Hello,

We build fire trucks and need a tethered drone, a hexacopter, that lifts a fire hose and puts water through upper windows that our ladders can't reach. We expect to take about 50 a year. It is professional rescue equipment at the upper end of the market: price counts, but less than getting the aircraft back.

The jet must be 290 litres a minute at 20 bar, and the pilot must be able to place it on a chosen window. At working height the filled hose pulls down with 530 N and the tether with 300 N. Our hose ends in a live swivel nut, G1 1/4 with a 60 degree cone. The tether brings 1,000 V DC, a fibre and a strength member with a hook; count on 32 kW on board. The aircraft also carries a zoom and thermal camera, a forward radar and our own window breaker (0.9 kg, four M5 threads on 30 x 40 mm).

If the truck's power fails, we need two minutes to land. One dead motor must not bring the aircraft down. We want one stop on the aircraft and one at the truck. It works in rain, smoke and its own spray, and in a rough landing twice its weight may come down on two feet.

In flight it may be 3.3 m across. On the truck it gets a bay 1.6 m wide, 3.0 m long and 0.95 m high, and the crew must stow it without tools. Four people lift it, so please stay under 85 kg without hose and tether.

A small metalworking shop will build it. They can't lay up composites, and 50 a year won't pay for steel moulds.

Regards

## Design

**1. What has to be lifted**

Water at 20 bar leaves a smooth outlet at about 63 m/s, so 290 l/min needs a 10 mm bore. Its recoil is 2 x 2.0 N/mm² x 78.5 mm² = 314 N. The bought units weigh 47 kg; made pieces, screws and leads bring the aircraft to an estimated 75 kg. The specification and all sums here take that.

Weight, hose and tether make 736 + 530 + 300 = 1,566 N. With the recoil taken as level, which is on the safe side, that is 1,600 N of thrust.

**2. Twelve rotors on six arms**

- Six single rotors would need 267 N each, and one failure would leave a corner without lift.
- Twelve rotors side by side, inside 3.3 m and with the same gaps, shrink to 610 mm. That gives 3.5 m² of disc and needs twelve arms.
- Six stacked pairs of 914 mm propellers have 3.9 m², counting each pair once, on six arms and 2.91 m across. I take these. Neighbouring discs are on average 86 mm apart.

Each rotor carries 133 N. I estimate 3,010 rpm and 7.1 N m for that, to be tested. The direct-drive motor gives 0.106 N m/A x 75 A = 8 N m continuously. At 3,800 rpm thrust rises by (3,800/3,010)² = 1.6, to 212 N, and torque to about the motor's 11.4 N m peak.

Each motor leans 3 degrees about its arm, to the side where its thrust adds to its own drag torque: 133 N x sin 3° x 1 m = 7 N m, which doubles the yaw control. A dowel stops a motor plate from going on with the wrong lean.

**3. A fixed lance, aimed by the aircraft**

A nozzle that swings at the lance's tip loses. Turned 30 degrees, it would yaw the aircraft with 315 N x 0.5 x 1.38 m = 217 N m, while the rotors can give about 100 N m and still hold the load. So the lance is fixed along the centre line, and the whole aircraft turns.

Its tip lies 1,380 mm ahead of the centre, 57 mm beyond the front discs, and it runs below the gap between them. The hose hangs exactly under the centre and causes no roll or pitch while the aircraft is level. The tether hangs 80 mm to the side, clear of the hose; its 24 N m of roll is trimmed by the rotors.

The price is that the aircraft must lean into the recoil, so in steady hover the jet points about 12 degrees down (sin⁻¹ 315/1,566). The pilot sets the height of the strike by flying higher or lower.

**4. Only two arms fold**

With the blades strapped along them, the four slanting arms reach about 740 mm from the centre line and fit the bay as they are. The two side arms reach 1,072 mm, so they fold down, 548 mm out.

The pivot lies under the tube, so lift presses the butt faces together. Full thrust gives 424 N x 0.452 m = 190 N m, or 2.7 kN on faces and pin; the 8 mm pin sees 27 MPa in double shear. A pivot on top would put 2.4 kN on the latch. Here the latch holds only the arm's weight on the ground, about 250 N.

A ball-lock pin is the second lock. Disc springs and friction washers brake the fold with about 20 N m, roughly the moment of the arm's own weight, so it doesn't fall freely.

**5. Arms and pods**

Arms are 50 x 2 tubes of 6061-T6. At the root socket's mouth, where the tube is turned to 49.7 mm, full thrust gives 424 N x 680 mm / 3,208 mm³ = 90 MPa. Sockets are slit and pinched, with a locating screw against turning. Roots and hinges are 7075-T6. Each pod is an open milled frame: two motor plates close it above and below, and two finned controller cases stand on its sides in the rotors' wash.

**6. Landing gear that also carries the hose**

Two skids of 28 x 1.5 tube are tied by two cross tubes, and the lance lies on these, 327 mm ahead of and behind the centre. The hose load goes through the cross tubes into the legs and not into the floor's middle.

If the valve's end broke, elbow and hose would fall on the crew. So a sling of 3 mm stainless sheet, screwed to the anchor plate under the belly, passes below the elbow's front boss. It hangs 5 mm clear and stays unloaded in flight, where the lance sags by an estimated 3 mm. With the tail still clamped behind, 530 N x 327/368 = 471 N come on it. If the drop triples that, each side pulls with 707 N, and the anchor plate's bar sees 707 N x 78 mm / 252 mm³ = 219 MPa; the tether adds 34. The sling's band hangs 41 mm ahead of the bar and twists it with 707 N x 41 mm / 580 mm³ = 50 MPa of shear, which makes √(253² + 3 x 50²) = 267 MPa in all. With a strength of about 290 that leaves only 9%, on a guessed drop, so it isn't shown that the bar holds: it must become thicker.

Twice the weight on two feet is 736 N a foot. If the foot's outer end lands first, that bends the leg at the beam under the floor with 736 N x 216 mm / 785 mm³ = 203 MPa, against a yield of about 240. The foot also stands 130 mm outside the leg's top. If the cross tubes took none of that, it would twist the leg with 736 N x 130 mm / 1,571 mm³ = 61 MPa, which makes 229 MPa in all. That is too close: the cross tubes' share has to be worked out, and the legs need a thicker wall if it is small.

**7. Power, reserve and stops**

A bought 32 kW converter hangs in a folded box under the floor and bolts straight to two copper busbars at 57 V. Hover takes an estimated 29 kW. Two 52 V, 16 Ah packs float on the bars. They cover gusts, take braking current and hold 1.66 kWh: 3.4 minutes at 29 kW, or two and a half without emptying them.

Converter and packs feed the bars only while their enable loops are closed. The stop button under the floor opens the loops, and so does a radio receiver tripped from the truck.

The controllers' leads run inside the arms; before each fold they lie in a helix that pays out. The leads of rod antennas, valve and window breaker plug in under the floor.

**8. Keeping water out**

A formed canopy on a foam gasket covers packs and avionics. Foam seals the wall panels, the gap round the converter and both ends of each arm. Hooded vents and two floor drains let air and condensate out.

**Making, at 50 a year**

- Deck, floor, walls, belly box, sling: laser-cut sheet, folded where needed, the sling round a bar; no special dies.
- Roots, hinges, brackets, clamps: milled from block, with corner radii to suit the cutters.
- Skids and upper legs: bent soft on a mandrel, then aged; straight ends are left for the joints.
- Canopy: 4 mm ABS, vacuum-formed over one male tool with 3 degrees of draft.
- Nose, masts, hoods, pod covers: sintered PA12, since hollow shapes cost no mould.
- Lance: sawn tube, with a turned union welded on each end.
- Bought: motors, propellers, controllers, converter, packs, valve, gimbal camera, radar.

**Assembly and service**

1. Dowel the arm roots to the floor; hang the belly box with its converter.
2. Clamp on the landing gear; fit busbars, fuses and earth leads.
3. Build arms, hinges and pods, drawing the leads through before the pods close.
4. Fit walls, nose and deck, then packs and avionics.
5. Clamp in the lance, screw the sling under its elbow, latch the canopy, and fit the propellers last.

Four draw latches open the canopy. With its front clamp loosened, the lance screws off at the valve.

**Check against the brief**

- Jet, 290 l/min at 20 bar: met with 20 bar at the nozzle; the loss in elbow and valve is to be tested.
- Placing the jet: to be tested; it can't point upward in steady hover.
- Lift: 2,540 N at full thrust against 1,600 N, to be tested.
- 32 kW: 29 kW estimated. The margin is thin; to be tested. If hover takes more than the converter gives, the packs drain, and weight or disc area must change.
- Two minutes to land: two and a half estimated, to be tested.
- One dead motor: with one rotor of the opposite pod idling for balance, ten rotors still give 2,120 N; to be tested. Holding 1,600 N takes 8.5 N m from each, above the continuous 8, so how long the motors bear it has to be worked out. Missed for a shorted controller: both motors of a pod share one fuse. If it blows and the opposite pod idles, 1,696 N remain. That is a margin of 6%, so each controller must get its own fuse; rating and room on the busbar have to be worked out.
- Stop on the aircraft: missed. It lies inside the ring of rotors, so it can be reached safely only while they stand still. The flight controller stays powered, and the converter's input stays live until the truck cuts the tether. The button must move to the end of a longer lance tail, inside a collar so that no wall presses it in flight, and must also make the truck cut the tether. The bay leaves only 3.0 - 1.38 - 1.32 = 0.30 m behind the rear discs, less than an arm's length, so the tail's end must pull out by hand; whether the 0.6 m that 3.3 m in flight allow make a safe reach is to be checked.
- Stop at the truck: to be tested. The receiver opens the same loops; its sender, with a guarded button, is to come with the aircraft, but isn't in the model and has yet to be fitted to the truck.
- Span 3.3 m: met, 2.91 m.
- Bay: met, about 1.48 m wide, 2.65 m long with the lance on, and 0.82 m high, with the blades turned and strapped by hand.
- Stowing without tools: met for the arms; the blades need straps that have yet to be drawn; whether your hose's nut comes off by hand is to be tested. The pull of the motors' magnets alone wouldn't keep the turned blades in place on the road: a blade that turns reaches 500 + 457 = 957 mm out and strikes the bay's wall. So six red hook-and-loop straps must come with the aircraft. Four tie the blades of a slanting pod to the arm between them, which leaves 800 - 740 = 60 mm to the wall. Two tie the blades of a folded pod, turned fore and aft, to the front leg beside them. Their hold is to be tested on the road.
- Mass 85 kg: about 75 kg estimated, to be weighed.
- Rough landing: to be tested by dropping, once the legs' twist is worked out.
- Rain, smoke and spray: to be tested, also with soot in the converter's cooling fins.
- Hose and window breaker connections: met, with a G1 1/4 thread and 60 degree cone, and four M5 screws on 30 x 40 mm.
- Tether: eye and socket are there; to be tested with your plug.
- Camera and radar: met, both on the nose.
- Price: not costed; parts and work have to be priced before release.
- Further weak spot: the hanging hose bends the bought valve's threaded end with 265 N x 0.27 m = 71 N m, to be tested. If it broke, only the sling under the elbow would keep the hose from falling on the crew; its catch is to be tested with the full load.

The single fuses, the moved stop, the thicker anchor bar, the blade straps and the truck's sender aren't in the model below yet. I won't release it before all are drawn in and checked and the sling has held in its test; the straps must be on before the first drive.

design.py (build123d, millimetres) builds the pieces and their assembly, and ends with product, the parts list, where each made piece names the folder of its shop programs. Its other words: bodies: what moves as one, the first standing still; joins: how the copies of a body hold; joints: a tree, each at 0 in the pose drawn; stops: copies that meet at the end of a range; springs: their two ends; cables: drawn only; order: each copy with the way it comes from, and how far; show: about six seconds of the product at work; yearly: how many are made in a year; spec: the ratings, loads, sizes and flows of such a product; drives: what moves each axis; tools: tool points with their payload; balances: it walks, flies, swims or balances. Part 1 of 4:

FILE: design.py
"""Tethered firefighting hexacopter: twelve rotors in six pods, two folding arms, a fixed water lance along +Y."""

from math import cos, hypot, pi, radians, sin, sqrt, tan

from build123d import *


# ---------------------------------------------------------------- sizes

CLEAR = {3: 3.4, 4: 4.5, 5: 5.5, 6: 6.6, 8: 9, 10: 11}  # clearance holes, ISO 273
COARSE = {3: 3.6, 4: 4.8, 5: 5.8}  # the coarse series, for sintered and folded pieces
CLINCH = {3: (4.2, 6.3, 1.5), 4: (5.4, 7.9, 2)}  # clinch nuts: hole, across, high
SPOT = {3: 6.5, 4: 8, 5: 10}  # spot faces under cap screws
LEAD_IN, CABLE_EDGE = 0.5, 1.5
DOWEL_D, DOWEL_L, DOWEL_OUT = 4, 8, 3  # ISO 2338

# Layout
WHEELBASE = 2000
ARM_Z = 640
ARM_ANGLES = range(0, 360, 60)
FOLDING = (0, 3)
FIXED = (1, 2, 4, 5)
ROOT_R, HINGE_R, POD_R = 250, 548, WHEELBASE / 2

ARM_D, ARM_WALL = 50, 2
SLEEVE_D = 58
ARM_END_D, SEAT_D, CABLE_BORE = 49.7, 49.75, 46  # the tubes' ends are turned true for their seats
ARM_PLUG = (46.6, 12, 2)  # foam seal round the leads: across, long, in from the tube's end
LANES, FEED_D = [((12, -6), (6, -14)), ((-12, -6), (-6, -14))], 5.5  # across and up in an arm: plus and minus for each controller
SIGNAL_LANE, SIGNAL_D = (0, -18), 4
LUG_W, LUG_L, LUG_DROP, LUG_BLEND = 18, 16, 10, 8.5
SLIT_W, SLIT_SAW_D, SLIT_IN = 1.5, 63, 3  # sawn slits under the sleeves
SLIT_RUN, RELIEF_SAW_D = 6, 100  # a cross cut behind each lug frees the band that squeezes
KEEL, PEG_HOLE = 0.5, 5.2
ROOT_PEG, HINGE_PEG, POD_PEG = 20, 26, 30  # locating screws, from the tubes' ends

PLATE_T, PANEL_T = 3, 2.5
FLOOR_Z, DECK_Z = 578, 670
FLOOR_TOP, DECK_TOP = FLOOR_Z + PLATE_T, DECK_Z + PLATE_T
WALL_R, RIM_R, RIM_CORNER = 235, 240, 254  # to the flats of wall and rim, and to the rim's corners
PANEL_L, PANEL_SCREW_Y, PANEL_SCREW_Z = 194, 86, (4, -33)
PANEL_GAP, TAPE_T = 1, 1.5  # over and under each panel, and the foam that seals it
LATCH_FACES, END_FACES = (30, 150, 210, 330), (90, 270)
LATCH_SCREW_Z = (-6, -16)
NOSE_SCREWS = [(y, z) for y in (-53, 53) for z in (-4, -34)]
MAST_Z = 646
MAST_SCREWS = [(y, MAST_Z - ARM_Z) for y in (-16, 16)]
LEAD_HOLE, NOSE_HOLE = 14, (28, -6)
DECK_WELL = (104, 72, 12)  # cable opening: length, width, corner
DECK_WINDOW_D, DECK_WINDOWS = 56, [(x, y) for x in (-152, 152) for y in (-72, 72)]
LEG_SOCKETS = [(138, 160), (138, -160), (-138, 160)]  # in the floor: both rod antennas, and the lance
TNC_D, M12_D = 12.7, 12  # their threads: 1/2-28 UNEF and M12 x 1
STOP_AT, STOP_NECK, STOP_HOLE, GROMMET_D = (44, -184), 22, 22.5, 8  # the stop button hangs under the floor, IEC 60947-5-1
DRAIN_D, DRAINS = 4, [(0, -220), (0, 220)]

# Arm root
ROOT_BACK, ROOT_WING, ROOT_SLEEVE, ROOT_SEAT = 29, 22, 70, 80
ROOT_SCREWS = [(x, y) for x in (-10, -22) for y in (-35, 35)]
ROOT_TAP, PANEL_TAP = 14, 12
ROOT_DOWELS, DOWEL_SLIP = [(-16, -15), (-16, 15)], 4.05  # they aim the arm on the floor
ROOT_POCKET = (52, 24, -42, 25)  # width, height, centre, depth

# Fold hinge
HINGE_L, HINGE_SEAT, BLOCK_L, BLOCK_W = 64, 60, 36, 60
PIVOT_Z, PIVOT_D, KNUCKLE_R, KNUCKLE_L = -40.5, 8, 10, 22
KNUCKLE_W, LINING_T, CHEEK_T = 18, 1, 5  # the cheeks are thin enough to be drawn onto the friction washers
CHEEK_GAP = KNUCKLE_W + 2 * LINING_T
CHEEK_W = CHEEK_GAP + 2 * CHEEK_T
DISC_SPRING = (18, 8.2, 3, 0.15)  # three nested, 18 x 8.2 x 1: across, bore, stack, and what is left of their 0.5 cone
FOLD = 90
BUSH_D, BUSH_L, BUSH_PRESS = 10, 8, 0.03  # wrapped bushes to ISO 3547
LEVER_AT, CATCH_AT, LATCH_PIN = (-14, 38), (20, 40), 6
SAFETY_AT, SAFETY_D, SAFETY_PULL = (30.5, 42.5), 5, 26  # a ball-lock pin through ears and lever
LEVER_W, LEVER_LIFT, HOOK_PLAY, HEEL_PLAY = 14, 16, 0.1, 0.3
EAR_W, EAR_GAP, EAR_R = 28, 14.4, 6
EARS = {-1: (-21, -7, 44), 1: (13, BLOCK_L, 48)}  # on the inner and the outer half: from, to, top
SPRING_X, SPRING_Z, SPRING_D, SPRING_WIRE, SPRING_FREE = -28, (28.5, 46.5), 10, 1.3, 23  # 32 N shut, which is 5 N at the thumb

# Pod
POD_L, POD_W, POD_H, POD_WALL = 144, 82, 68, 3.5
POD_SLEEVE, POD_SEAT, POD_BULKHEAD, COVER_T = 62, 75, 16, 3
POD_WINDOW, END_WINDOW = (76, 42), (50, 48)
PLATE_SCREWS = [(x, y) for x in (-63, 63) for y in (-34, 34)]
PLATE_TAP, COVER_TAP = 12, 9
PLATE_DOWEL, DOWEL_DEPTH = (63, 20), 8  # on one side of the pod, so that a plate fits only with its cant the right way
COVER_SCREWS = [(y, z) for y in (-34, 34) for z in (-12, 12)]
MOTOR_PLATE_W, MOTOR_PLATE_T, BOSS_D, BOSS_H, CANT = 88, 3, 70, 8, 3
MOTOR_PCD, MOTOR_GRIP, VENT_R, VENT_D, SHAFT_HOLE = 50, 5.5, 24, 16, 24
CASE_L, CASE_H, CASE_T, CASE_GRIP = 105, 56, 32, 16
CASE_POCKET = (82, 50, 18)
FIN_DEPTH, FIN_GAP, FIN_PITCH, FIN_GAPS = 11, 5, 7, 11
CASE_SCREWS = [(x, y) for x in (-47, 47) for y in (-22, 22)]
ESC = (76, 44, 17)

# Motor and propeller
MOTOR_D, MOTOR_H, STATOR_D, SHAFT_D = 110, 60, 96, 15
STACK, STACK_Z = 22, 34.5  # the stator's iron
BEARING_D, BEARING_W, BEARING_Z = 28, 7, (8, 40)  # 6902
PROP_R, HUB_D, HUB_H, PROP_PCD, PILOT_D = 457, 50, 12, 30, 10
PROP_PLATE_D, PROP_PLATE_T = 44, 3
BLADE = [  # radius, leading edge, chord, pitch angle, thickness
    (15, 16, 32, 4, 9), (55, 20, 42, 19, 8), (100, 27, 72, 21, 8), (145, 31, 88, 18, 7), (220, 30, 79, 13, 6),
    (300, 27, 63, 10, 5), (380, 22, 45, 8, 3.5), (432, 17, 28, 7, 2), (PROP_R, 12, 8, 7, 1)]
BLADE_ANGLE = ((85, 88), (97, 94))  # to the arm: upper and lower rotor, on even and odd arms

GASKET_T, GASKET_GAP, GASKET_W = 4.5, 3, 6
CANOPY_Z = DECK_TOP + GASKET_GAP
CANOPY_TOP, CANOPY_KNEE = 821, 709
CANOPY_TOP_R, CANOPY_KNEE_R, CANOPY_CORNER = 167, 201, 214
CANOPY_SHEET, CANOPY_WALL, CANOPY_EDGE, CANOPY_DRAFT = 4, 2.6, 7, 3
HOOD_W, HOOD_Y, HOOD_WALL = 48, 46, 2
HOOD_NOSE, HOOD_LIP = (234, 708), (258, 662)
CANOPY_VENT_D, CANOPY_VENT_Z = 14, 693

# Belly
BELLY_Z, BELLY_T, BELLY_BEND = 500, 2, 2
BELLY_W, BELLY_L, BELLY_FLANGE = 276, 278, 19
BELLY_SCREWS = [(x, y) for x in (-150, 150) for y in (-112, 0, 112)]
CONVERTER = (265, 267, 128)
CONVERTER_SEAL = (4.8, 12)  # wide, in a gap of 3.5, and high
CONVERTER_SCREWS = [(x, y) for x in (-122, 122) for y in (-118, 0, 118)]
TETHER_X = 80  # beside the lance, so that the tether hangs clear of elbow and hose
SOCKET_AT, SOCKET_D = (TETHER_X, -80), 44
ANCHOR_T, ANCHOR_RAIL, ANCHOR_BAR, ANCHOR_LIP = 6, 28, 52, 14
EYE_SCREWS = [(x, y) for x in (-16, 16) for y in (-16, 16)]
EYE_HOLES = [(TETHER_X + x, y) for x, y in EYE_SCREWS]
SLING_T, SLING_IN, SLING_OUT, SLING_GAP = 3, 28, 54, 5  # thick, half its width inside and over the flanges, and the air under the elbow's boss
SLING_Y, SLING_SCREWS = (30, 52), [(x, y) for x in (-44, 44) for y in (-16, 16)]
LOUVRE, LOUVRE_Z, LOUVRE_PITCH, LOUVRES = (12, 58), 41, 16, 13  # a slot before each of the converter's fin channels, 86 cm2 in all
BELLY_WINDOW = (196, 80, 10, 80)  # air inlet under the fins: width, length, corner, centre

# Power and avionics
BUS_L, BUS_W, BUS_T, BUS_Y, BUS_Z = 252, 30, 6, 22, 640
BUS_LUGS, BUS_POSTS, PACK_LUGS = (114, 75, -75, -114, -54, 54), (-94, 94), (-19, 19)  # BUS_LUGS: arm by arm
FUSE, POST_TAP = (18, 20, 9), 7
TWIN_T, TWIN_L, TWIN_H = 2, 20, 7
PACK_LUG, EARTH_LUG = (8, 18, 3, 14, 16, 22), (5, 10, 1, 5, 8, 12)  # screw, palm, thick, barrel, its offset, high
EARTH_AT, TOOTHED_T = ((-40, -112), (-40, -172)), 0.6  # on the converter, on the floor
CONTROL_AT, FIBRE_AT, STOP_RECEIVER_AT = (-56, 100), (0, 100), (0, -178)
PACK, PACK_Y = (210, 112, 126), 102  # for a stack of 14 cells of 8.5 x 104 x 170, with the switch at its end
PACK_SOCKETS, PACK_SOCKET_Z, PACK_CONTROL = (35, 10), 112, (-86, 96)  # both poles lie to one side, so that the two packs' plugs pass each other
PLUG_NOSE, PLUG_BODY, PLUG_DROP, PACK_LEAD_D = (14, 12), (22, 28), 30, 12
WELL_COVER, WELL_COVER_T, TRIM_LIP = (108, 76, 14), 2, 1.5
TRAY_T, TRAY_LIP, STRAP_T, STRAP_W, STRAP_X, STRAP_PLAY = 1.5, 22, 1.5, 22, 66, 0.4
TRAY_END, TRAY_WINDOW, PAD_T, PAD_GAP = PACK[0] / 2 + 2.5, (100, 68, 10), 4.5, 3
TRAY_SCREW_Y, STRAP_END = PACK[1] / 2 + 12.5, PACK[1] / 2 + 19.5
SHELF_X, SHELF, SHELF_T, DAMPER = 138, (124, 84), 2, (15, 20)
DAMPERS = [(x, y) for x in (-26, 55) for y in (-32, 32)]
BOARD_X, BOARD, BOARD_T, BOARD_CORNER, SPACER_H = -138, (124, 88), 1.6, 3, 8
BOARD_HOLES = [(x, y) for x in (-58, 58) for y in (-22, 22)]
SOCKET_ROWS = (("lance", "camera", "radar", "converter", "fibre", "pack 1"), ("flight A", "radio", "flight B", "receiver", "stop", "pack 2"))
BOARD_SOCKETS = {name: (20 * k - 50, y) for y, row in zip((37, -37), SOCKET_ROWS) for k, name in enumerate(row)}

# Nose, antennas and camera
NOSE_L, NOSE_W, NOSE_Z, NOSE_WALL = 88, 90, (590, 657), 3
NOSE_FLANGE = (122, 46, 31)  # width, height, centre
LID_SCREWS, LID_PAD = [(x, y) for x in (14, 80) for y in (-38, 38)], (66, 6)
RADAR, RADAR_SCREWS = (14, 82, 62), [(y, z) for y in (-24, 24) for z in (-18, 18)]
GNSS_R, DISH_Z, DISH_D, DISH_T, GNSS_PCD = 312, 716, 88, 10, 74
MAST_D, MAST_BORE, MAST_BEND, MAST_FLANGE = 16, 9, 20, 6
CAMERA_R, CAMERA_Z, BALL_R = 290, 525, 44
GIMBAL_SCREWS = [(x, y) for x in (-18, 18) for y in (-24, 24)]

# Landing gear
LEG_D, LEG_WALL, FOOT_D, FOOT_L = 28, 1.5, 34, 105
TRACK, LEAN, SPREAD = 630, 13.5, 20
FOOT_OUT, FOOT_IN, ARCH_Z, CROSS_Z, COLLAR_Z, LEG_TOP_Z = 428, 178, 185, 286, 494, 560  # the collars sit 10 clear of the upper legs' bends
HEEL_BEND, LEG_BEND = 75, 56
LEG_END_Y, MOUNT_Y = 46, 78
COLLAR_D, COLLAR_L, COLLAR_RIB, COLLAR_PIN = 36, 46, 2, 12
LEG_SEAT_D, COLLAR_SEAT_D = 28.2, 28.3  # the tubes' ends are left bare of powder
CLAMP_H, TONGUE_W, TONGUE_AT, FORK_W, FORK_R = 48, 8, 34, 20, 11
FORK_NECK, FORK_SEAT, FORK_L, FORK_SLOT, FORK_HOLE = 18, 24, 58, 14, 6.1
SMALL_LUG_W, SMALL_LUG_DROP, SMALL_BLEND, SMALL_SAW_D = 14, 9, 5.5, 50
CAP_W, CAP_FOOT, CAP_WALL, CAP_EAR, CLAMP_GAP = 24, 8, 5, 6, 1
SADDLE_L, SADDLE_CAPS, SADDLE_STEP, SADDLE_TAP = 54, (-15, 15), 17, 16
BEAM_WINDOW = 30
ROD_D, ROD_L, ROD_OFF, CLIP_T, CLIP_Z = 6, 180, 34, 8, (388, 236)

LANCE_Z, LANCE_D, LANCE_WALL = 327, 40, 1.5
TAIL_Y, TIP_Y = -400, 1380
WATER_D, OUTLET_D = 25, 10
G1_D, G1_PITCH, G1_L, G1_DEPTH, G1_TAPPED = 33.25, 2.309, 16, 22, 28  # G1 to ISO 228; a tapped port is deeper, for the tap's lead
GLAND_D, GLAND_H = 38.4, 1.6  # seat of an O-ring 33 x 2
ELBOW_W, ELBOW_EDGE, ELBOW_BOSS, ELBOW_FRONT, ELBOW_DOWN, ELBOW_BACK = 48, 12, 44, 58, 58, 14
SPIGOT_L, SPIGOT_BORE, INLET_D = 40, 30, 24
ELBOW_EARTH, EARTH_TAP = (-ELBOW_W / 2, -16, -14), 11
COUPLING_D, COUPLING_L, COUPLING_HEX = 50, 64, (46, 20)  # hexagon: across flats, long
HOSE_THREAD, HOSE_THREAD_L, HOSE_CONE, HOSE_BORE = 41.91, 20, 36.8, 30  # G1 1/4 with the 60 degree cone of ISO 8434-6, for the hose's swivel nut
VALVE_L, VALVE_D = 104, 48
UNION_D, UNION_L, UNION_FLATS = 48, 62, (41, 14)
SOCKET_L, SOCKET_PLAY = 35, 0.3  # the lance is welded into both unions
NOZZLE_L, NOZZLE_D, NOZZLE_COLLAR, NOZZLE_FLATS = 60, 35, (42, 4), (32, 14)
NOZZLE_CONE, NOZZLE_GUARD = 44, (18, 14)  # a cone of 18 degrees leads to the outlet, whose edge lies in a recess
PLUG_T, PLUG_L, BOND_PLAY = 4, 14, 0.3
BREAKER_X, BREAKER_Z = -95, 368


# ---------------------------------------------------------------- what follows from them

def sind(a):
    return sin(radians(a))


def cosd(a):
    return cos(radians(a))


def tand(a):
    return tan(radians(a))


def up_skid(z):
    """How far up the leaning skid the height z lies."""
    return (z - FOOT_D / 2) / cosd(LEAN)


def leg_y(z):
    return FOOT_OUT - up_skid(z) * tand(SPREAD)


def leg_x(z):
    return TRACK / 2 - up_skid(z) * sind(LEAN)


def polar(r, count, start=0):
    return [(r * cosd(start + k * 360 / count), r * sind(start + k * 360 / count)) for k in range(count)]


def at(point, z=(0, 0, 1), x=None):
    """A place with its z along a direction; a screw put there points the other way."""
    return Location(Plane(point, x_dir=x, z_dir=z))


X, Y, Z = Vector(1, 0, 0), Vector(0, 1, 0), Vector(0, 0, 1)
CUT = Mode.SUBTRACT
ROOT_END = ROOT_R + ROOT_SLEEVE - ROOT_SEAT
POD_END = POD_R - POD_L / 2 - POD_SLEEVE + POD_SEAT
BUTT = HINGE_L - HINGE_SEAT
ARM_TUBES = {"long": POD_END - ROOT_END, "inner": HINGE_R - BUTT - ROOT_END, "outer": POD_END - HINGE_R - BUTT}
PEG_Z = -SLEEVE_D / 2 - KEEL
CROSS_Y = leg_y(CROSS_Z)
LEG_UP = Vector(-sind(LEAN) * cosd(SPREAD), -sind(SPREAD), cosd(LEAN) * cosd(SPREAD))
FORK_X = leg_x(CROSS_Z) - TONGUE_AT / sqrt(1 - LEG_UP.X ** 2)
CROSS_L = int(2 * (FORK_X - FORK_SEAT))
VALVE_Y = ELBOW_FRONT + VALVE_L / 2
UNION_Y = ELBOW_FRONT + VALVE_L
NOZZLE_Y = TIP_Y - NOZZLE_L
LANCE_START = UNION_Y + UNION_L - SOCKET_L
LANCE_L = NOZZLE_Y - UNION_L + SOCKET_L - LANCE_START
TAIL_L = -ELBOW_W / 2 - TAIL_Y - PLUG_T
CONVERTER_TOP = BELLY_Z + BELLY_T + CONVERTER[2]
SLING_H = BELLY_Z - ANCHOR_T - LANCE_Z + ELBOW_BOSS / 2 + SLING_GAP
PACK_Z = DECK_TOP + TRAY_T
STRAP_H = PACK[2] + PAD_GAP
BUS_TOP = BUS_Z + BUS_T
PLUG_Y = BUS_Y - PACK_Y  # a plug's barrel stands over the nearer busbar
PACK_LEADS = [(i * (PACK_LUGS[1] + PACK_LUG[4]), j * BUS_Y) for i in (1, -1) for j in (1, -1)]
SHELF_Z = DECK_TOP + DAMPER[1]
BOARD_Z = DECK_TOP + SPACER_H
STRAP_SCREWS = [(x, y) for x in (-STRAP_X, STRAP_X) for y in (-TRAY_SCREW_Y, TRAY_SCREW_Y)]
MOUNT_BOLTS = [(x, y) for y in SADDLE_CAPS for x in (-LEG_D / 2 - CAP_EAR, LEG_D / 2 + CAP_EAR)]
SADDLE_H = FLOOR_Z - LEG_TOP_Z
BEAM_L, BEAM_BOLTS = 2 * MOUNT_Y + SADDLE_L, [(x, j * MOUNT_Y + y) for j in (1, -1) for x, y in MOUNT_BOLTS]


# ---------------------------------------------------------------- features that many pieces share

def block(xs, ys, zs, mode=Mode.ADD):
    """A box between two values on each axis; a single size is centred."""
    spans = [v if isinstance(v, tuple) else (-v / 2, v / 2) for v in (xs, ys, zs)]
    with Locations(tuple((a + b) / 2 for a, b in spans)):
        Box(*(abs(b - a) for a, b in spans), mode=mode)


def rod(points, along, d, length, mode=Mode.ADD):
    """Round bosses, or holes, that run from each point along a direction."""
    with Locations(*[at(p, along) for p in points]):
        Cylinder(d / 2, length, align=(Align.CENTER, Align.CENTER, Align.MIN), mode=mode)


def holes(points, along, d, depth):
    rod(points, along, d, depth, CUT)


def lead_in(point, along, d, size=LEAD_IN):
    """The chamfer at the mouth of a bore."""
    with Locations(at(point, along)):
        Cone(d / 2 + size, d / 2, size, align=(Align.CENTER, Align.CENTER, Align.MIN), mode=CUT)


def outline(points, plane=Plane.XY):
    """A sketch through corners (u, v), or (u, v, radius) where they are round."""
    with BuildSketch(plane) as sketch:
        area = sum(a[0] * b[1] - a[1] * b[0] for a, b in zip(points, [*points[1:], points[0]]))
        Polygon(*[p[:2] for p in (points if area > 0 else points[::-1])], align=None)
        for u, v, r in (p for p in points if len(p) == 3):
            fillet(sketch.vertices().sort_by_distance((u, v, 0))[0], r)
    return sketch.sketch


def rounded(w, h, r, plane=Plane.XY):
    with BuildSketch(plane) as sketch:
        RectangleRounded(w, h, r)
    return sketch.sketch


def turned(points, mode=Mode.ADD):
    """A half section of (radius, z) corners, revolved about Z."""
    revolve(outline(points, Plane.XZ), Axis.Z, mode=mode)


def hexagon(flat, corner):
    """The body's outline: flats at this distance, and the corners, which point along the arms, cut off."""
    half = (flat / cosd(30) - corner) * tand(60)
    return [(corner * cosd(a) - s * half * sind(a), corner * sind(a) + s * half * cosd(a)) for a in ARM_ANGLES for s in (-1, 1)]


def lug_section(plane, d, width, drop, blend):
    """A round sleeve with a rib under it for the pinch screw."""
    with BuildSketch(plane) as sketch:
        Circle(d / 2)
        Rectangle(width, d / 2 + drop, align=(Align.CENTER, Align.MAX))
        fillet([v for v in sketch.vertices() if abs(hypot(v.X, v.Y) - d / 2) < 1e-3 and v.Y < -1], blend)
    return sketch.sketch


def sleeve(root, end, d=SLEEVE_D, width=LUG_W, drop=LUG_DROP, blend=LUG_BLEND):
    """A tube socket along X, with a pinch lug under its mouth and a shallow keel behind the lug."""
    way = 1 if end > root else -1
    extrude(lug_section(Plane.YZ.offset(min(root, end)), d, width, drop, blend), abs(end - root))
    block((root, end - way * LUG_L), d, (-d, -d / 2 - KEEL), CUT)


def pinch_place(end, way, d=SLEEVE_D, width=LUG_W, drop=LUG_DROP):
    """Where the head of a sleeve's pinch screw bears."""
    return Vector(end - way * LUG_L / 2, width / 2 - 2, -d / 2 - drop / 2 + 1)


def saw_height(bore, saw):
    return -bore / 2 + SLIT_IN - saw / 2


def relief_place(end, way, saw, d=SLEEVE_D, drop=LUG_DROP):
    """The centre of the cross cut behind a sleeve's lug."""
    return Vector(end - way * (LUG_L + SLIT_W / 2), 0, -d / 2 - drop - saw / 8 - 2)


def pinch(end, way, bore=SEAT_D, d=SLEEVE_D, width=LUG_W, drop=LUG_DROP, screw=5, saw=SLIT_SAW_D, relief=RELIEF_SAW_D):
    """The sawn slit, the cross cut that frees the band, and the screw hole across the slit."""
    with BuildSketch(Plane.XZ) as slit:
        with Locations((end - way * SLIT_RUN / 2, saw_height(bore, saw))):
            SlotCenterToCenter(SLIT_RUN, saw)
    extrude(slit.sketch, SLIT_W / 2, both=True, mode=CUT)
    holes([relief_place(end, way, relief, d, drop) - X * SLIT_W / 2], X, relief, SLIT_W)
    head = pinch_place(end, way, d, width, drop)
    holes([head], Y, SPOT[screw], d / 2)
    holes([head], -Y, CLEAR[screw], head.Y)
    holes([(head.X, 0, head.Z)], -Y, screw, d / 2)


def tube(d, wall, length):
    rod([(0, 0, 0)], X, d, length)
    holes([(0, 0, 0)], X, d - 2 * wall, length)


def flats(across, count, zs):
    """Spanner flats on a round piece along Z."""
    with Locations((0, 0, sum(zs) / 2)), PolarLocations(across, count):
        Box(across, across, abs(zs[1] - zs[0]), mode=CUT)


def bent_tube(corners, radii):
    """The landing gear's tube along a flat path, round at each corner."""
    with BuildLine() as path:
        FilletPolyline(*corners, radius=radii)
    with BuildSketch(Plane(corners[0], z_dir=Vector(corners[1]) - Vector(corners[0]))) as section:
        Circle(LEG_D / 2)
        Circle(LEG_D / 2 - LEG_WALL, mode=CUT)
    sweep(section.sketch, path.wire())


def folded(points, t, r, plane):
    """The section of a strip whose middle runs through the points, bent to the inner radius r."""
    with BuildSketch(plane) as sketch:
        sides = []
        for side in (1, -1):
            row = []
            for k, p in enumerate(points):
                a = (Vector(p) - Vector(points[k - 1])).normalized() if k else None
                b = (Vector(points[k + 1]) - Vector(p)).normalized() if k + 1 < len(points) else None
                ways = [w for w in (a, b) if w is not None]
                q = Vector(p) + sum((Z.cross(w) for w in ways), Vector()) * (side * t / 2)
                row.append((q.X, q.Y) if len(ways) == 1 else (q.X, q.Y, r if a.cross(b).Z * side > 0 else r + t))
            sides.append(row)
        add(outline(sides[0] + sides[1][::-1]))
    return sketch.sketch


# ---------------------------------------------------------------- centre frame

def at_roots(points):
    return [tuple(Vector(ROOT_R + x, y).rotate(Axis.Z, a))[:2] for a in ARM_ANGLES for x, y in points]


ROOT_HOLES, DOWEL_HOLES = at_roots(ROOT_SCREWS), at_roots(ROOT_DOWELS)
MOUNT_HOLES = [(i * leg_x(LEG_TOP_Z) + x, y) for i in (1, -1) for x, y in BEAM_BOLTS]
STRAP_HOLES = [(x, side * PACK_Y + y) for side in (1, -1) for x, y in STRAP_SCREWS]
DAMPER_HOLES = [(SHELF_X + x, y) for x, y in DAMPERS]
SPACER_HOLES = [(BOARD_X + x, y) for x, y in BOARD_HOLES]


def make_floor():
    """Both faces are masked bare round the earth stud."""
    with BuildPart() as part:
        extrude(outline(hexagon(WALL_R, ROOT_R)), PLATE_T)
        extrude(rounded(BELLY_W - 2 * BELLY_T, BELLY_L - 2 * BELLY_T, 6), PLATE_T, mode=CUT)
        holes(ROOT_HOLES + MOUNT_HOLES + BELLY_SCREWS + [EARTH_AT[1]], Z, CLEAR[5], PLATE_T)
        holes(DOWEL_HOLES, Z, DOWEL_SLIP, PLATE_T)
        holes(LEG_SOCKETS[:2], Z, TNC_D + 0.3, PLATE_T)
        holes(LEG_SOCKETS[2:], Z, M12_D + 0.3, PLATE_T)
        holes([STOP_AT], Z, STOP_HOLE, PLATE_T)
        holes(DRAINS, Z, DRAIN_D, PLATE_T)
    return part.part


def make_deck():
    with BuildPart() as part:
        extrude(outline(hexagon(RIM_R, RIM_CORNER)), PLATE_T)
        extrude(rounded(*DECK_WELL), PLATE_T, mode=CUT)
        for side in (1, -1):  # windows under the battery trays
            extrude(rounded(2 * STRAP_X - 24, PACK[1] - 18, 12, Plane((0, side * PACK_Y, 0))), PLATE_T, mode=CUT)
        holes(DECK_WINDOWS, Z, DECK_WINDOW_D, PLATE_T)
        holes(ROOT_HOLES, Z, CLEAR[5], PLATE_T)
        holes(STRAP_HOLES + DAMPER_HOLES, Z, CLINCH[4][0], PLATE_T)
        holes([STOP_AT], Z, GROMMET_D, PLATE_T)
        holes(SPACER_HOLES, Z, 3, PLATE_T)
    return part.part


PANEL_EDGES = (FLOOR_TOP - ARM_Z + PANEL_GAP, DECK_Z - ARM_Z - PANEL_GAP)


def panel():
    """A wall between two arm roots: x along the wall, y up from the arms' height, z outward."""
    block(PANEL_L, PANEL_EDGES, (0, PANEL_T))
    holes([(s * PANEL_SCREW_Y, z) for s in (1, -1) for z in PANEL_SCREW_Z], Z, CLEAR[4], PANEL_T)


def make_side_panel():
    with BuildPart() as part:
        panel()
        holes([(0, z) for z in LATCH_SCREW_Z], Z, CLINCH[3][0], PANEL_T)
    return part.part


def make_front_panel():
    with BuildPart() as part:
        panel()
        holes(NOSE_SCREWS, Z, CLEAR[4], PANEL_T)
        holes([(0, NOSE_HOLE[1])], Z, NOSE_HOLE[0], PANEL_T)
    return part.part


def make_rear_panel():
    with BuildPart() as part:
        panel()
        holes(MAST_SCREWS, Z, CLEAR[4], PANEL_T)
        holes([(0, MAST_Z - ARM_Z)], Z, LEAD_HOLE, PANEL_T)
    return part.part


def make_wall_seal():
    """Stuck on a panel's edge. Drawn at its free thickness; floor or deck squeezes it by a third."""
    with BuildPart() as part:
        block(PANEL_L, PANEL_T, (0, TAPE_T))
    return part.part


def make_converter_seal():
    """Shuts the gap between converter and floor, so that the belly's cooling air and spray stay out of the power bay.
    Drawn at its free width; the floor's edge squeezes it by a good quarter"""
    (w, l), (wide, high) = CONVERTER[:2], CONVERTER_SEAL
    with BuildPart() as part:
        extrude(rounded(w + 2 * wide, l + 2 * wide, 6), high)
        extrude(rounded(w, l, 6), high, mode=CUT)
    return part.part


def panel_seats(side):
    """Where a panel's screws enter a wing of the arm root, and their way."""
    return [Vector(WALL_R - PANEL_T, -side * PANEL_SCREW_Y, z).rotate(Axis.Z, 30 * side) - X * ROOT_R for z in PANEL_SCREW_Z], -X.rotate(Axis.Z, 30 * side)


def make_arm_root():
    """The corner post of the body, with the socket of an arm. Origin: on the arm's axis, in the corner's face."""
    half = ((WALL_R - PANEL_T) / cosd(30) - ROOT_R) * tand(60)
    wing = (-ROOT_WING * sind(30), half + ROOT_WING * cosd(30))
    side = [(0, half), wing, (-ROOT_BACK, wing[1] - (ROOT_BACK + wing[0]) * tand(30))]
    low, high = FLOOR_TOP - ARM_Z, DECK_Z - ARM_Z
    with BuildPart() as part:
        extrude(outline(side + [(x, -y) for x, y in side[::-1]], Plane.XY.offset(low)), high - low)
        sleeve(0, ROOT_SLEEVE)
        holes([(ROOT_SLEEVE, 0, 0)], -X, SEAT_D, ROOT_SEAT)
        holes([(0, 0, 0)], -X, CABLE_BORE, ROOT_BACK)
        lead_in((ROOT_SLEEVE, 0, 0), -X, SEAT_D)
        lead_in((-ROOT_BACK, 0, 0), X, CABLE_BORE, CABLE_EDGE)
        w, h, z, depth = ROOT_POCKET
        extrude(rounded(w, h, 8.5, Plane((-ROOT_BACK, 0, z), Y, X)), depth, mode=CUT)
        pinch(ROOT_SLEEVE, 1)
        holes([(ROOT_END - ROOT_R + ROOT_PEG, 0, PEG_Z)], Z, 5, 8)
        holes([(x, y, high) for x, y in ROOT_SCREWS], -Z, 5, ROOT_TAP)
        holes([(x, y, low) for x, y in ROOT_SCREWS], Z, 5, ROOT_TAP)
        holes([(x, y, low) for x, y in ROOT_DOWELS], Z, DOWEL_D, DOWEL_DEPTH)
        for s in (1, -1):
            holes(*panel_seats(s), 4, PANEL_TAP)
    return part.part


def make_belly_box():
    """A folded tub for the converter, hung from the floor by its two side flanges."""
    t, r, h = BELLY_T, BELLY_BEND, FLOOR_Z - BELLY_Z
    x, y = (BELLY_W - t) / 2, (BELLY_L - t) / 2
    flat_w, flat_l = BELLY_W - 2 * (r + t) - 2, BELLY_L - 2 * (r + t) - 2
    with BuildPart() as part:
        out = x + BELLY_FLANGE + t / 2
        extrude(folded([(-out, h - t / 2), (-x, h - t / 2), (-x, t / 2), (x, t / 2), (x, h - t / 2), (out, h - t / 2)], t, r, Plane.XZ), flat_l / 2, both=True)
        extrude(folded([(-y, h - 0.5), (-y, t / 2), (y, t / 2), (y, h - 0.5)], t, r, Plane.YZ), flat_w / 2, both=True)
        holes([(x, y, h) for x, y in BELLY_SCREWS], -Z, COARSE[5], t)
        holes(CONVERTER_SCREWS, Z, CLEAR[6], t)
        holes([SOCKET_AT], Z, SOCKET_D + 4, t)
        with BuildSketch(Plane.XZ):
            with Locations((0, LOUVRE_Z)), GridLocations(LOUVRE_PITCH, 0, LOUVRES, 1):
                SlotOverall(LOUVRE[1], LOUVRE[0], rotation=90)
        extrude(amount=BELLY_L, dir=Y, mode=CUT)
        extrude(rounded(*BELLY_WINDOW[:3], Plane((0, BELLY_WINDOW[3], 0))), t, mode=CUT)
    return part.part


def make_anchor_plate():
    """Two rails and a cross bar under the belly: they lead the tether's pull to the tub's walls."""
    x, inner, back, front = BELLY_W / 2, BELLY_W / 2 - ANCHOR_RAIL, -BELLY_L / 2, BELLY_L / 2 + ANCHOR_LIP
    side = [(inner, -ANCHOR_BAR / 2, 20), (inner, back, 4), (x, back, 4), (x, front, 4), (inner, front, 4), (inner, ANCHOR_BAR / 2, 20)]
    with BuildPart() as part:
        extrude(outline(side + [(-u, v, r) for u, v, r in side[::-1]]), ANCHOR_T)
        holes(CONVERTER_SCREWS, Z, CLEAR[6], ANCHOR_T)
        holes(EYE_HOLES + SLING_SCREWS, Z, 5, ANCHOR_T)
    return part.part


def make_hose_sling():
    """Hangs clear under the elbow's front boss, and catches elbow and hose if the valve's end breaks. Origin: in the anchor plate's lower face."""
    t, inner, low, (back, front) = SLING_T, SLING_IN, -SLING_H, SLING_Y
    half = [(inner, low, inner - 0.5), (inner, 0, 2 * t), (SLING_OUT, 0), (SLING_OUT, -t), (inner + t, -t, t), (inner + t, low - t, inner + t - 0.5)]
    side = [(-24, 1), (24, 1), (24, -12), (front, -120), (front, low - t - 1), (back, low - t - 1), (back, -120), (-24, -12)]
    with BuildPart() as part:
        extrude(outline(half + [(-p[0], *p[1:]) for p in half[::-1]], Plane.XZ), front + 1, both=True)
        extrude(outline(side, Plane.YZ.offset(-SLING_OUT - 1)), 2 * SLING_OUT + 2, mode=Mode.INTERSECT)
        holes(SLING_SCREWS, -Z, CLEAR[5], t)
    return part.part


# ---------------------------------------------------------------- canopy

def canopy_dome(inset):
    """The faceted dome, less `inset` on every face. It reaches below the flange."""
    core, low = CANOPY_EDGE, -20
    top, knee = CANOPY_TOP - CANOPY_Z, CANOPY_KNEE - CANOPY_Z
    slope = (CANOPY_KNEE_R - CANOPY_TOP_R) / (top - knee)
    knee_r = CANOPY_KNEE_R - core * hypot(1, slope)
    with BuildPart() as part:
        for z, r in ((low, knee_r + (knee - low) * tand(CANOPY_DRAFT)), (knee, knee_r), (top - core, knee_r - slope * (top - core - knee))):
            with BuildSketch(Plane.XY.offset(z)):
                RegularPolygon(r, 6, major_radius=False, rotation=0)
        loft(ruled=True)
        for z in (low, top):
            with BuildSketch(Plane.XY.offset(z)):
                RegularPolygon(CANOPY_CORNER - core + (2 * knee - z) * tand(CANOPY_DRAFT), 6, major_radius=False, rotation=30)
        loft(ruled=True, mode=Mode.INTERSECT)
        offset(amount=core - inset, kind=Kind.ARC)
    return part.part


HOODS = [(a, HOOD_Y if a in (30, 210) else -HOOD_Y) for a in LATCH_FACES]
CANOPY_VENTS = [(Vector(CANOPY_KNEE_R + 8, y + dy, CANOPY_VENT_Z - CANOPY_Z).rotate(Axis.Z, a), -X.rotate(Axis.Z, a)) for a, y in HOODS for dy in (-10, 10)]


def make_canopy():
    outer, inner = canopy_dome(0), canopy_dome(CANOPY_WALL)
    with BuildPart() as part:
        add(outer)
        split(bisect_by=Plane.XY)
        extrude(outline(hexagon(RIM_R, RIM_CORNER)), CANOPY_WALL)
        add(inner, mode=CUT)
        for point, way in CANOPY_VENTS:
            holes([point], way, CANOPY_VENT_D, 16)
    return part.part


def make_canopy_gasket():
    """A rain seal under the canopy's wall, inside all screws. Drawn at its free thickness; the latches squeeze it by a third."""
    flat, corner = CANOPY_KNEE_R - 1, CANOPY_CORNER - 1
    with BuildPart() as part:
        extrude(outline(hexagon(flat + GASKET_W, corner + GASKET_W)), GASKET_T)
        extrude(outline(hexagon(flat, corner)), GASKET_T, mode=CUT)
    return part.part


def make_vent_hood():
    """A rain hood over two canopy vents, open downward beyond the rim. x is measured from the aircraft's centre."""
    foot, top, w = CANOPY_WALL, HOOD_NOSE[1] - CANOPY_Z, HOOD_WALL
    lip, wall = HOOD_LIP[1] - CANOPY_Z, CANOPY_KNEE_R + 0.3
    back = wall + top * tand(CANOPY_DRAFT)
    side = [(back + 2, foot), (back, foot + 2), (wall, top), (HOOD_NOSE[0], top, 5), (HOOD_LIP[0], lip), (RIM_R + 3, lip), (RIM_R + 3, foot)]
    room = [(wall - 5, lip - 1), (wall - 5, top - w), (HOOD_NOSE[0] - 1.2, top - w, 3), (HOOD_LIP[0] - 1.7, lip - 1)]
    with BuildPart() as part:
        extrude(outline(side, Plane.XZ), HOOD_W / 2, both=True)
        extrude(outline(room, Plane.XZ), HOOD_W / 2 - 2 * w, both=True, mode=CUT)
    return part.part


# ---------------------------------------------------------------- arms and folds

TUBE_ENDS = {"long": ((ROOT_SEAT, ROOT_PEG), (POD_SEAT, POD_PEG)), "inner": ((ROOT_SEAT, ROOT_PEG), (HINGE_SEAT, HINGE_PEG)),
             "outer": ((HINGE_SEAT, HINGE_PEG), (POD_SEAT, POD_PEG))}


def sized_end(seat):
    """An arm tube's turned end, as (radius, distance from the end)."""
    return [(ARM_END_D / 2 - LEAD_IN, 0), (ARM_END_D / 2, LEAD_IN), (ARM_END_D / 2, seat + 1), (ARM_D / 2, seat + 3)]


def arm_tube(kind):
    """With a hole for a locating screw near each end."""
    length, (first, second), bore = ARM_TUBES[kind], TUBE_ENDS[kind], ARM_D / 2 - ARM_WALL
    with BuildPart() as part:
        revolve(outline([(0, bore), *[(x, r) for r, x in sized_end(first[0])], *[(length - x, r) for r, x in sized_end(second[0])[::-1]], (length, bore)]), Axis.X)
        holes([(first[1], 0, -ARM_D / 2), (length - second[1], 0, -ARM_D / 2)], Z, PEG_HOLE, 5)
    return part.part


def make_arm_tube():
    return arm_tube("long")


def make_inner_tube():
    return arm_tube("inner")


def make_outer_tube():
    return arm_tube("outer")


def make_arm_plug():
    """Closes an arm round its leads at the pod and at the body, so that no water runs along it"""
    with BuildPart() as part:
        rod([(0, 0, 0)], Z, *ARM_PLUG[:2])
        holes([lane for pair in LANES for lane in pair], Z, FEED_D, ARM_PLUG[1])
        holes([SIGNAL_LANE], Z, SIGNAL_D, ARM_PLUG[1])
    return part.part


def hinge_half(way, pin):
    """What both halves have: socket, butt block, and two ears for a latch pin. Origin: the middle of the butt face."""
    half = BLOCK_W / 2
    extrude(outline([(-half, -half, 5), (half, -half, 5), (half, half, 12), (-half, half, 12)], Plane.YZ), BLOCK_L, dir=way * X)
    sleeve(way * BLOCK_L, way * HINGE_L)
    x, z = pin
    near, far, top = EARS[way]
    ear = [(near, half), (near, top, EAR_R), (far, top, EAR_R), (far, half)]
    extrude(outline(ear, Plane.XZ), EAR_W / 2, both=True)
    block((near - 1, far + 1), EAR_GAP, (half, top + 1), CUT)
    holes([(x, EAR_W / 2, z)], -Y, LATCH_PIN, EAR_W)
    holes([(way * HINGE_L, 0, 0)], -way * X, SEAT_D, HINGE_SEAT)
    holes([(0, 0, 0)], way * X, CABLE_BORE, BUTT)
    lead_in((way * HINGE_L, 0, 0), -way * X, SEAT_D)
    lead_in((0, 0, 0), way * X, CABLE_BORE, CABLE_EDGE)
    pinch(way * HINGE_L, way)
    holes([(way * (BUTT + HINGE_PEG), 0, -BLOCK_W / 2)], Z, 5, 8)


def make_inner_hinge():
    under, r, top = -BLOCK_W / 2, KNUCKLE_R, PIVOT_Z + 8.7
    with BuildPart() as part:
        hinge_half(-1, LEVER_AT)
        cheek = [(-KNUCKLE_L, under - 3), (-KNUCKLE_L, under), (0, under), (0, top), (r, top, 7), (r, PIVOT_Z - r, r - 0.5), (-r + 2, PIVOT_Z - r, r)]
        extrude(outline(cheek, Plane.XZ), CHEEK_W / 2, both=True)
        block((-KNUCKLE_L - 1, r + 1), CHEEK_GAP, (PIVOT_Z - r - 1, under), CUT)
        holes([(0, CHEEK_W / 2, PIVOT_Z)], -Y, PIVOT_D, CHEEK_W)
        lead_in((0, CHEEK_W / 2, PIVOT_Z), -Y, PIVOT_D)
        holes([(SPRING_X, 0, -under)], -Z, SPRING_D + 1, -under - SPRING_Z[0])
    return part.part


def make_outer_hinge():
    """Its knuckle has a square heel, which meets the inner half when the arm hangs straight down."""
    under = -BLOCK_W / 2
    heel = under - PIVOT_Z
    with BuildPart() as part:
        hinge_half(1, CATCH_AT)
        top, bottom = PIVOT_Z + KNUCKLE_R, PIVOT_Z - KNUCKLE_R
        knuckle = [(KNUCKLE_L, under - 3), (KNUCKLE_L, under), (0, under), (0, top), (-3, top), (-8.5, PIVOT_Z + 5.5), (-heel, PIVOT_Z), (-heel, bottom), (7, bottom, KNUCKLE_R)]
        extrude(outline(knuckle, Plane.XZ), KNUCKLE_W / 2, both=True)
        holes([(0, KNUCKLE_W / 2, PIVOT_Z)], -Y, BUSH_D, KNUCKLE_W)
        lead_in((0, KNUCKLE_W / 2, PIVOT_Z), -Y, BUSH_D)
        holes([(SAFETY_AT[0], EAR_W / 2, SAFETY_AT[1])], -Y, SAFETY_D + 0.1, EAR_W)
    return part.part


def make_hinge_bush():
    bore, seat = PIVOT_D / 2, (BUSH_D + BUSH_PRESS) / 2
    with BuildPart() as part:
        turned([(bore, 0), (seat, 0), (seat, 0.3 - BUSH_L), (seat - 0.3, -BUSH_L), (bore, -BUSH_L)])
    return part.part


def make_friction_washer():
    """The disc springs' 4.2 kN on two of these brake the fold with 20 N m, the moment of the arm's own weight:
    it can't fall onto its heel, stays where it is folded, and doesn't flap in the latch's play"""
    return washer(2 * KNUCKLE_R, PIVOT_D + 0.2, LINING_T)


def make_disc_spring():
    across, bore, stack, cone = DISC_SPRING
    with BuildPart() as part:
        turned([(across / 2, 0), (across / 2, stack), (across / 2 - 1, stack), (bore / 2 + 1, stack + cone), (bore / 2, stack + cone), (bore / 2, cone), (across / 2 - 1, 0)])
    return part.part


HINGE_PIN, EAR_PIN = (PIVOT_D, CHEEK_W + 2, 13, 4), (LATCH_PIN, EAR_W + 4, 9, 2)  # hole, shank, head across and high
PIN_PLAY, PIN_NECK, PIN_FLATS = 0.04, 0.6, (10, 3)
PIN_THREAD, PIN_RELIEF = (6, 12), (4.6, 2)  # of the hinge pin: across, long
CLIP_SEAT, CLIP_PLAY, CLIP_GROOVE = 5, 0.2, 0.75  # of the latch pin, for a DIN 6799 clip


def headed_pin(d, shank, across, high):
    """Head and shank of a pin, with a round neck between them for the grinding wheel to run out."""
    r, head = (d - PIN_PLAY) / 2, across / 2
    neck = [(r - PIN_NECK, 0, PIN_NECK - 0.02), (r - PIN_NECK, -2 * PIN_NECK, PIN_NECK - 0.02), (r, -2 * PIN_NECK)]
    turned([(0, high), (head - LEAD_IN, high), (head, high - LEAD_IN), (head, 0), *neck, (r, LEAD_IN - shank), (r - LEAD_IN, -shank), (0, -shank)])


def make_hinge_pin():
    """Its nut sets the fold's friction."""
    (d, length), (relief, wide), end, top = PIN_THREAD, PIN_RELIEF, -HINGE_PIN[1], HINGE_PIN[3]
    with BuildPart() as part:
        headed_pin(*HINGE_PIN)
        turned([(0, end), (relief / 2, end), (relief / 2, end - wide), (d / 2, end - wide), (d / 2, end - length + LEAD_IN), (d / 2 - LEAD_IN, end - length), (0, end - length)])
        flats(PIN_FLATS[0], 2, (top - PIN_FLATS[1], top))
    return part.part


def make_latch_pin():
    top = -EAR_W - CLIP_PLAY
    with BuildPart() as part:
        headed_pin(*EAR_PIN)
        turned([(CLIP_SEAT / 2, top), (LATCH_PIN, top), (LATCH_PIN, top - CLIP_GROOVE), (CLIP_SEAT / 2, top - CLIP_GROOVE)], CUT)
    return part.part


def make_safety_pin():
    """A bought ball-lock pin with its button. Its two balls, which stand out beyond the far ear, are left out"""
    r, tip = SAFETY_D / 2 - 0.02, -EAR_W - 4
    with BuildPart() as part:
        turned([(0, tip), (r - LEAD_IN, tip), (r, tip + LEAD_IN), (r, 0), (4.5, 0), (4.5, 2), (3.5, 3), (3.5, 9), (6, 11), (6, 13), (2, 13), (2, 16), (0, 16)])
    return part.part


SPRING_POCKET = 3


def make_latch_lever():
    """A hook with a thumb piece, drawn in the XY plane about its pivot. The catch pin lies above the pivot,
    so the arm's weight pulls the hook shut; the slope under the tooth lets it ride over the pin, and the safety pin locks it down.
    While the arm is folded, the heel in front of the pivot rests on the inner half and keeps the spring seated."""
    x, y, r = CATCH_AT[0] - LEVER_AT[0], CATCH_AT[1] - LEVER_AT[1], LATCH_PIN / 2
    seat = SPRING_Z[1] - LEVER_AT[1]
    stop, rim = 23, seat - SPRING_POCKET
    nose = (BLOCK_W / 2 - LEVER_AT[1] + stop * sind(LEVER_LIFT)) / cosd(LEVER_LIFT)
    tooth, heel = x + r + HOOK_PLAY, BLOCK_W / 2 - LEVER_AT[1] + HEEL_PLAY
    side = [(-stop, nose), (2.5 - stop, nose), (2.5 - stop, rim, 1.6), (-6, rim, 1.6), (-6, -6, 5), (10, heel), (13, heel), (15, y + r, 4),
            (tooth, y + r, 2.2), (tooth, -3), (tooth + 1, -4), (tooth + 6, -3), (tooth + 14, 5, 8), (74, 6, 20), (90, 14, 1.5), (88, 17.5, 1.5), (72, 11, 20),
            (-12, 11, 10), (-stop, 14, 1.5)]
    with BuildPart() as part:
        extrude(outline(side), LEVER_W / 2, both=True)
        holes([(0, 0, LEVER_W / 2)], -Z, LATCH_PIN, LEVER_W)
        holes([(SAFETY_AT[0] - LEVER_AT[0], SAFETY_AT[1] - LEVER_AT[1], LEVER_W / 2)], -Z, SAFETY_D + 0.4, LEVER_W)
        holes([(SPRING_X - LEVER_AT[0], -2, 0)], Y, SPRING_D + 1, seat + 2)
    return part.part


def make_latch_spring():
    with BuildPart() as part:
        rod([(0, 0, 0)], Z, SPRING_D, SPRING_Z[1] - SPRING_Z[0])
        holes([(0, 0, 0)], Z, SPRING_D - 2 * SPRING_WIRE, SPRING_Z[1] - SPRING_Z[0])
    return part.part


# ---------------------------------------------------------------- pods

POD_MOUTH = -POD_L / 2 - POD_SLEEVE

def make_pod_bracket():
    """An open frame with the arm's socket. Origin: where the rotors' line crosses the arm's axis."""
    back, front, side, top = -POD_L / 2, POD_L / 2 - COVER_T, POD_W / 2, POD_H / 2
    inner, post = side - POD_WALL, (front - 13, side - 13)
    room = [(back + POD_BULKHEAD, inner, 6.5), (post[0], inner, 6.5), (post[0], post[1], 2), (front - 3, post[1], 6.5)]
    with BuildPart() as part:
        block((back, front), POD_W, POD_H)
        sleeve(back, POD_MOUTH)
        extrude(outline(room + [(x, -y, r) for x, y, r in room[::-1]]), top, both=True, mode=CUT)
        extrude(rounded(*POD_WINDOW, 8.5, Plane.XZ), side, both=True, mode=CUT)
        extrude(rounded(*END_WINDOW, 8.5, Plane.YZ.offset(front)), -12, mode=CUT)
        holes([(POD_MOUTH, 0, 0)], X, SEAT_D, POD_SEAT)
        holes([(back, 0, 0)], X, CABLE_BORE, POD_BULKHEAD)
        lead_in((POD_MOUTH, 0, 0), X, SEAT_D)
        pinch(POD_MOUTH, -1)
        holes([(POD_END - POD_R - POD_PEG, 0, PEG_Z)], Z, 5, 8)
        for s in (1, -1):
            holes([(x, y, s * top) for x, y in PLATE_SCREWS], -s * Z, 4, PLATE_TAP)
            holes([(-PLATE_DOWEL[0], j * PLATE_DOWEL[1], s * top) for j in (1, -1)], -s * Z, DOWEL_D, DOWEL_DEPTH)
            holes([(x, s * side, z) for x, z in CASE_SCREWS], -s * Y, 3, POD_WALL + 1)
        holes([(front, y, z) for y, z in COVER_SCREWS], -X, 3, COVER_TAP)
    return part.part


MOTOR_SEAT = Location((0, 0, BOSS_H), (-CANT, 0, 0))
PLATE_KEYS = [(s * PLATE_DOWEL[0], PLATE_DOWEL[1]) for s in (1, -1)]


def make_motor_plate():
    """Closes the pod above or below. The motor stands on a canted boss, whose openings line up with its vents."""
    seat = Plane(MOTOR_SEAT)
    with BuildPart() as part:
        extrude(rounded(POD_L, MOTOR_PLATE_W, 3), MOTOR_PLATE_T)
        rod([(0, 0, 0)], Z, BOSS_D, 2 * BOSS_H)
        split(bisect_by=seat, keep=Keep.BOTTOM)
        holes(PLATE_SCREWS, Z, CLEAR[4], MOTOR_PLATE_T)
        holes(PLATE_KEYS, Z, DOWEL_D + 0.1, MOTOR_PLATE_T)
        holes(polar(VENT_R, 4), Z, VENT_D, 2 * BOSS_H)
        holes([(0, 0)], Z, SHAFT_HOLE, 2 * BOSS_H)
        bolts = [seat.from_local_coords((x, y, -MOTOR_GRIP)) for x, y in polar(MOTOR_PCD / 2, 4, 45)]
        holes(bolts, seat.z_dir, CLEAR[5], BOSS_H)
        holes(bolts, -seat.z_dir, SPOT[5], BOSS_H)
    return part.part


def make_controller_case():
    """Cover and heat sink of one speed controller. z points away from the pod."""
    with BuildPart() as part:
        extrude(rounded(CASE_L, CASE_H, 2), CASE_T)
        extrude(rounded(*CASE_POCKET[:2], 5.5), CASE_POCKET[2], mode=CUT)
        with Locations((0, 0, CASE_T - FIN_DEPTH / 2)), GridLocations(FIN_PITCH, 0, FIN_GAPS, 1):
            Box(FIN_GAP, CASE_H, FIN_DEPTH, mode=CUT)
        for s in (1, -1):  # pockets between the screws
            extrude(rounded(14, 32, 5.5, Plane((s * (CASE_L / 2 - 9.5), 0, 0))), CASE_POCKET[2], mode=CUT)
        holes(CASE_SCREWS, Z, CLEAR[3], CASE_T)
        holes([(x, y, CASE_GRIP) for x, y in CASE_SCREWS], Z, SPOT[3], CASE_T)
    return part.part


def make_pod_cover():
    with BuildPart() as part:
        extrude(rounded(POD_W, POD_H - 0.6, 2), COVER_T)
        chamfer(part.edges().group_by(Axis.Z)[-1], 1)
        extrude(rounded(END_WINDOW[0] - 0.8, END_WINDOW[1] - 0.8, 8.1), -2)  # pilot
        extrude(rounded(END_WINDOW[0] - 5, END_WINDOW[1] - 5, 6), -2, mode=CUT)
        holes(COVER_SCREWS, Z, COARSE[3], COVER_T)
    return part.part


def make_prop_plate():
    with BuildPart() as part:
        rod([(0, 0, 0)], Z, PROP_PLATE_D, PROP_PLATE_T)
        holes(polar(PROP_PCD / 2, 4, 45), Z, CLEAR[4], PROP_PLATE_T)
        holes([(0, 0)], Z, PILOT_D + 0.4, PROP_PLATE_T)
    return part.part


def make_motor_base():
    """Vented foot and bearing tube of the bought outrunner."""
    seat, (low, high) = BEARING_D / 2, BEARING_Z
    with BuildPart() as part:
        turned([(15, 0), (33, 0), (33, 8), (42, 16), (42, 18), (36, 18), (31, 13), (17, 13), (17, high + BEARING_W), (seat, high + BEARING_W),
                (seat, high), (12, high), (12, low + BEARING_W), (seat, low + BEARING_W), (seat, low), (15, low)])
        holes(polar(VENT_R + 1, 4), Z, 13, 20)
        holes(polar(MOTOR_PCD / 2, 4, 45), Z, 5, 13)
    return part.part


def make_motor_stator():
    with BuildPart() as part:
        low, high = STACK_Z - STACK / 2, STACK_Z + STACK / 2
        turned([(17, 27), (21, 27), (21, low), (32, low), (32, high), (17, high)])
        with Locations((0, 0, STACK_Z)), PolarLocations(38.5, 24):  # wound teeth
            Box(15, 7, STACK + 6)
        with Locations((0, 0, STACK_Z)), PolarLocations(STATOR_D / 2 - 1.5, 24):
            Box(2.5, 10, STACK)
    return part.part


def make_motor_bearing():
    with BuildPart() as part:
        rod([(0, 0, 0)], Z, BEARING_D, BEARING_W)
        holes([(0, 0, 0)], Z, SHAFT_D, BEARING_W)
    return part.part


def make_motor_bell():
    """Spoked bell with its magnets, shaft, retainer and propeller seat."""
    r, shaft, (low, high) = MOTOR_D / 2, SHAFT_D / 2 - 0.02, BEARING_Z
    with BuildPart() as part:
        turned([(0, low - 4), (9.5, low - 4), (9.5, low - 0.05), (shaft, low - 0.05), (shaft, high + BEARING_W + 0.05), (22, high + BEARING_W + 0.05), (22, 52),
                (r - 3, 50), (r - 3, 19), (r - 1, 19), (r, 20), (r, 52), (r - 3, 55), (24, 57), (22, MOTOR_H),
                (PILOT_D / 2 - 0.02, MOTOR_H), (PILOT_D / 2 - 0.02, MOTOR_H + HUB_H + 2), (0, MOTOR_H + HUB_H + 2)])
        with Locations((0, 0, STACK_Z)), PolarLocations(r - 4.4, 28):  # magnets
            Box(3.6, 9, STACK + 2)
        with Locations((0, 0, 47)), PolarLocations(r, 6):  # heads of the screws that hold the magnet ring
            Cylinder(2.5, 2, rotation=(0, 90, 0))
        with BuildSketch(Plane.XY.offset(48)):
            with PolarLocations(38, 6, 30):
                Trapezoid(36, 21, 62, rotation=90)
            fillet(vertices(), 3)
        extrude(amount=12, mode=CUT)
        holes([(x, y, MOTOR_H) for x, y in polar(PROP_PCD / 2, 4, 45)], -Z, 4, 12)
    return part.part


def propeller(hand):
    """Two blades along X that lift toward +Z; hand is 1 if it turns anticlockwise seen from above."""
    sections = []
    for r, lead, chord, pitch, thick in BLADE:
        def point(along, up):
            return (r, hand * (lead - along * chord * cosd(pitch) - up * thick * sind(pitch)), 2 - along * chord * sind(pitch) + up * thick * cosd(pitch))
        back = Edge.make_spline([Vector(point(*p)) for p in ((0, 0), (0.08, 0.42), (0.35, 0.68), (0.7, 0.44), (1, 0))])
        face = Edge.make_spline([Vector(point(*p)) for p in ((1, 0), (0.7, -0.14), (0.35, -0.32), (0.08, -0.26), (0, 0))])
        sections.append(Face(Wire([back, face])))
    with BuildPart() as part:
        blade = loft(sections)
        add(blade.rotate(Axis.Z, 180))
        holes([(0, 0, -HUB_H)], Z, HUB_D - 2, 2 * HUB_H)
        rod([(0, 0, -HUB_H / 2)], Z, HUB_D, HUB_H)
        holes([(0, 0, -HUB_H)], Z, PILOT_D, 2 * HUB_H)
        holes([(x, y, -HUB_H) for x, y in polar(PROP_PCD / 2, 4, 45)], Z, 4.2, 2 * HUB_H)
    return part.part


def make_speed_controller():
    """A potted board on a heat plate, with capacitors and three sockets that face the pod"""
    l, w, h = ESC
    with BuildPart() as part:
        block(l, w, (h - 8, h))
        rod([(x, -w / 2 + 3, 6) for x in (-5, 6)], Y, 10, w - 6)
        block((-33, -15), (-4, 18), (0, h - 8))
        block((-30, -18), (-18, -8), (0, h - 8))
        block((16, 32), 28, (0, h - 8))
    return part.part


# ---------------------------------------------------------------- nose, antennas, camera

NOSE_H = NOSE_Z[1] - NOSE_Z[0]
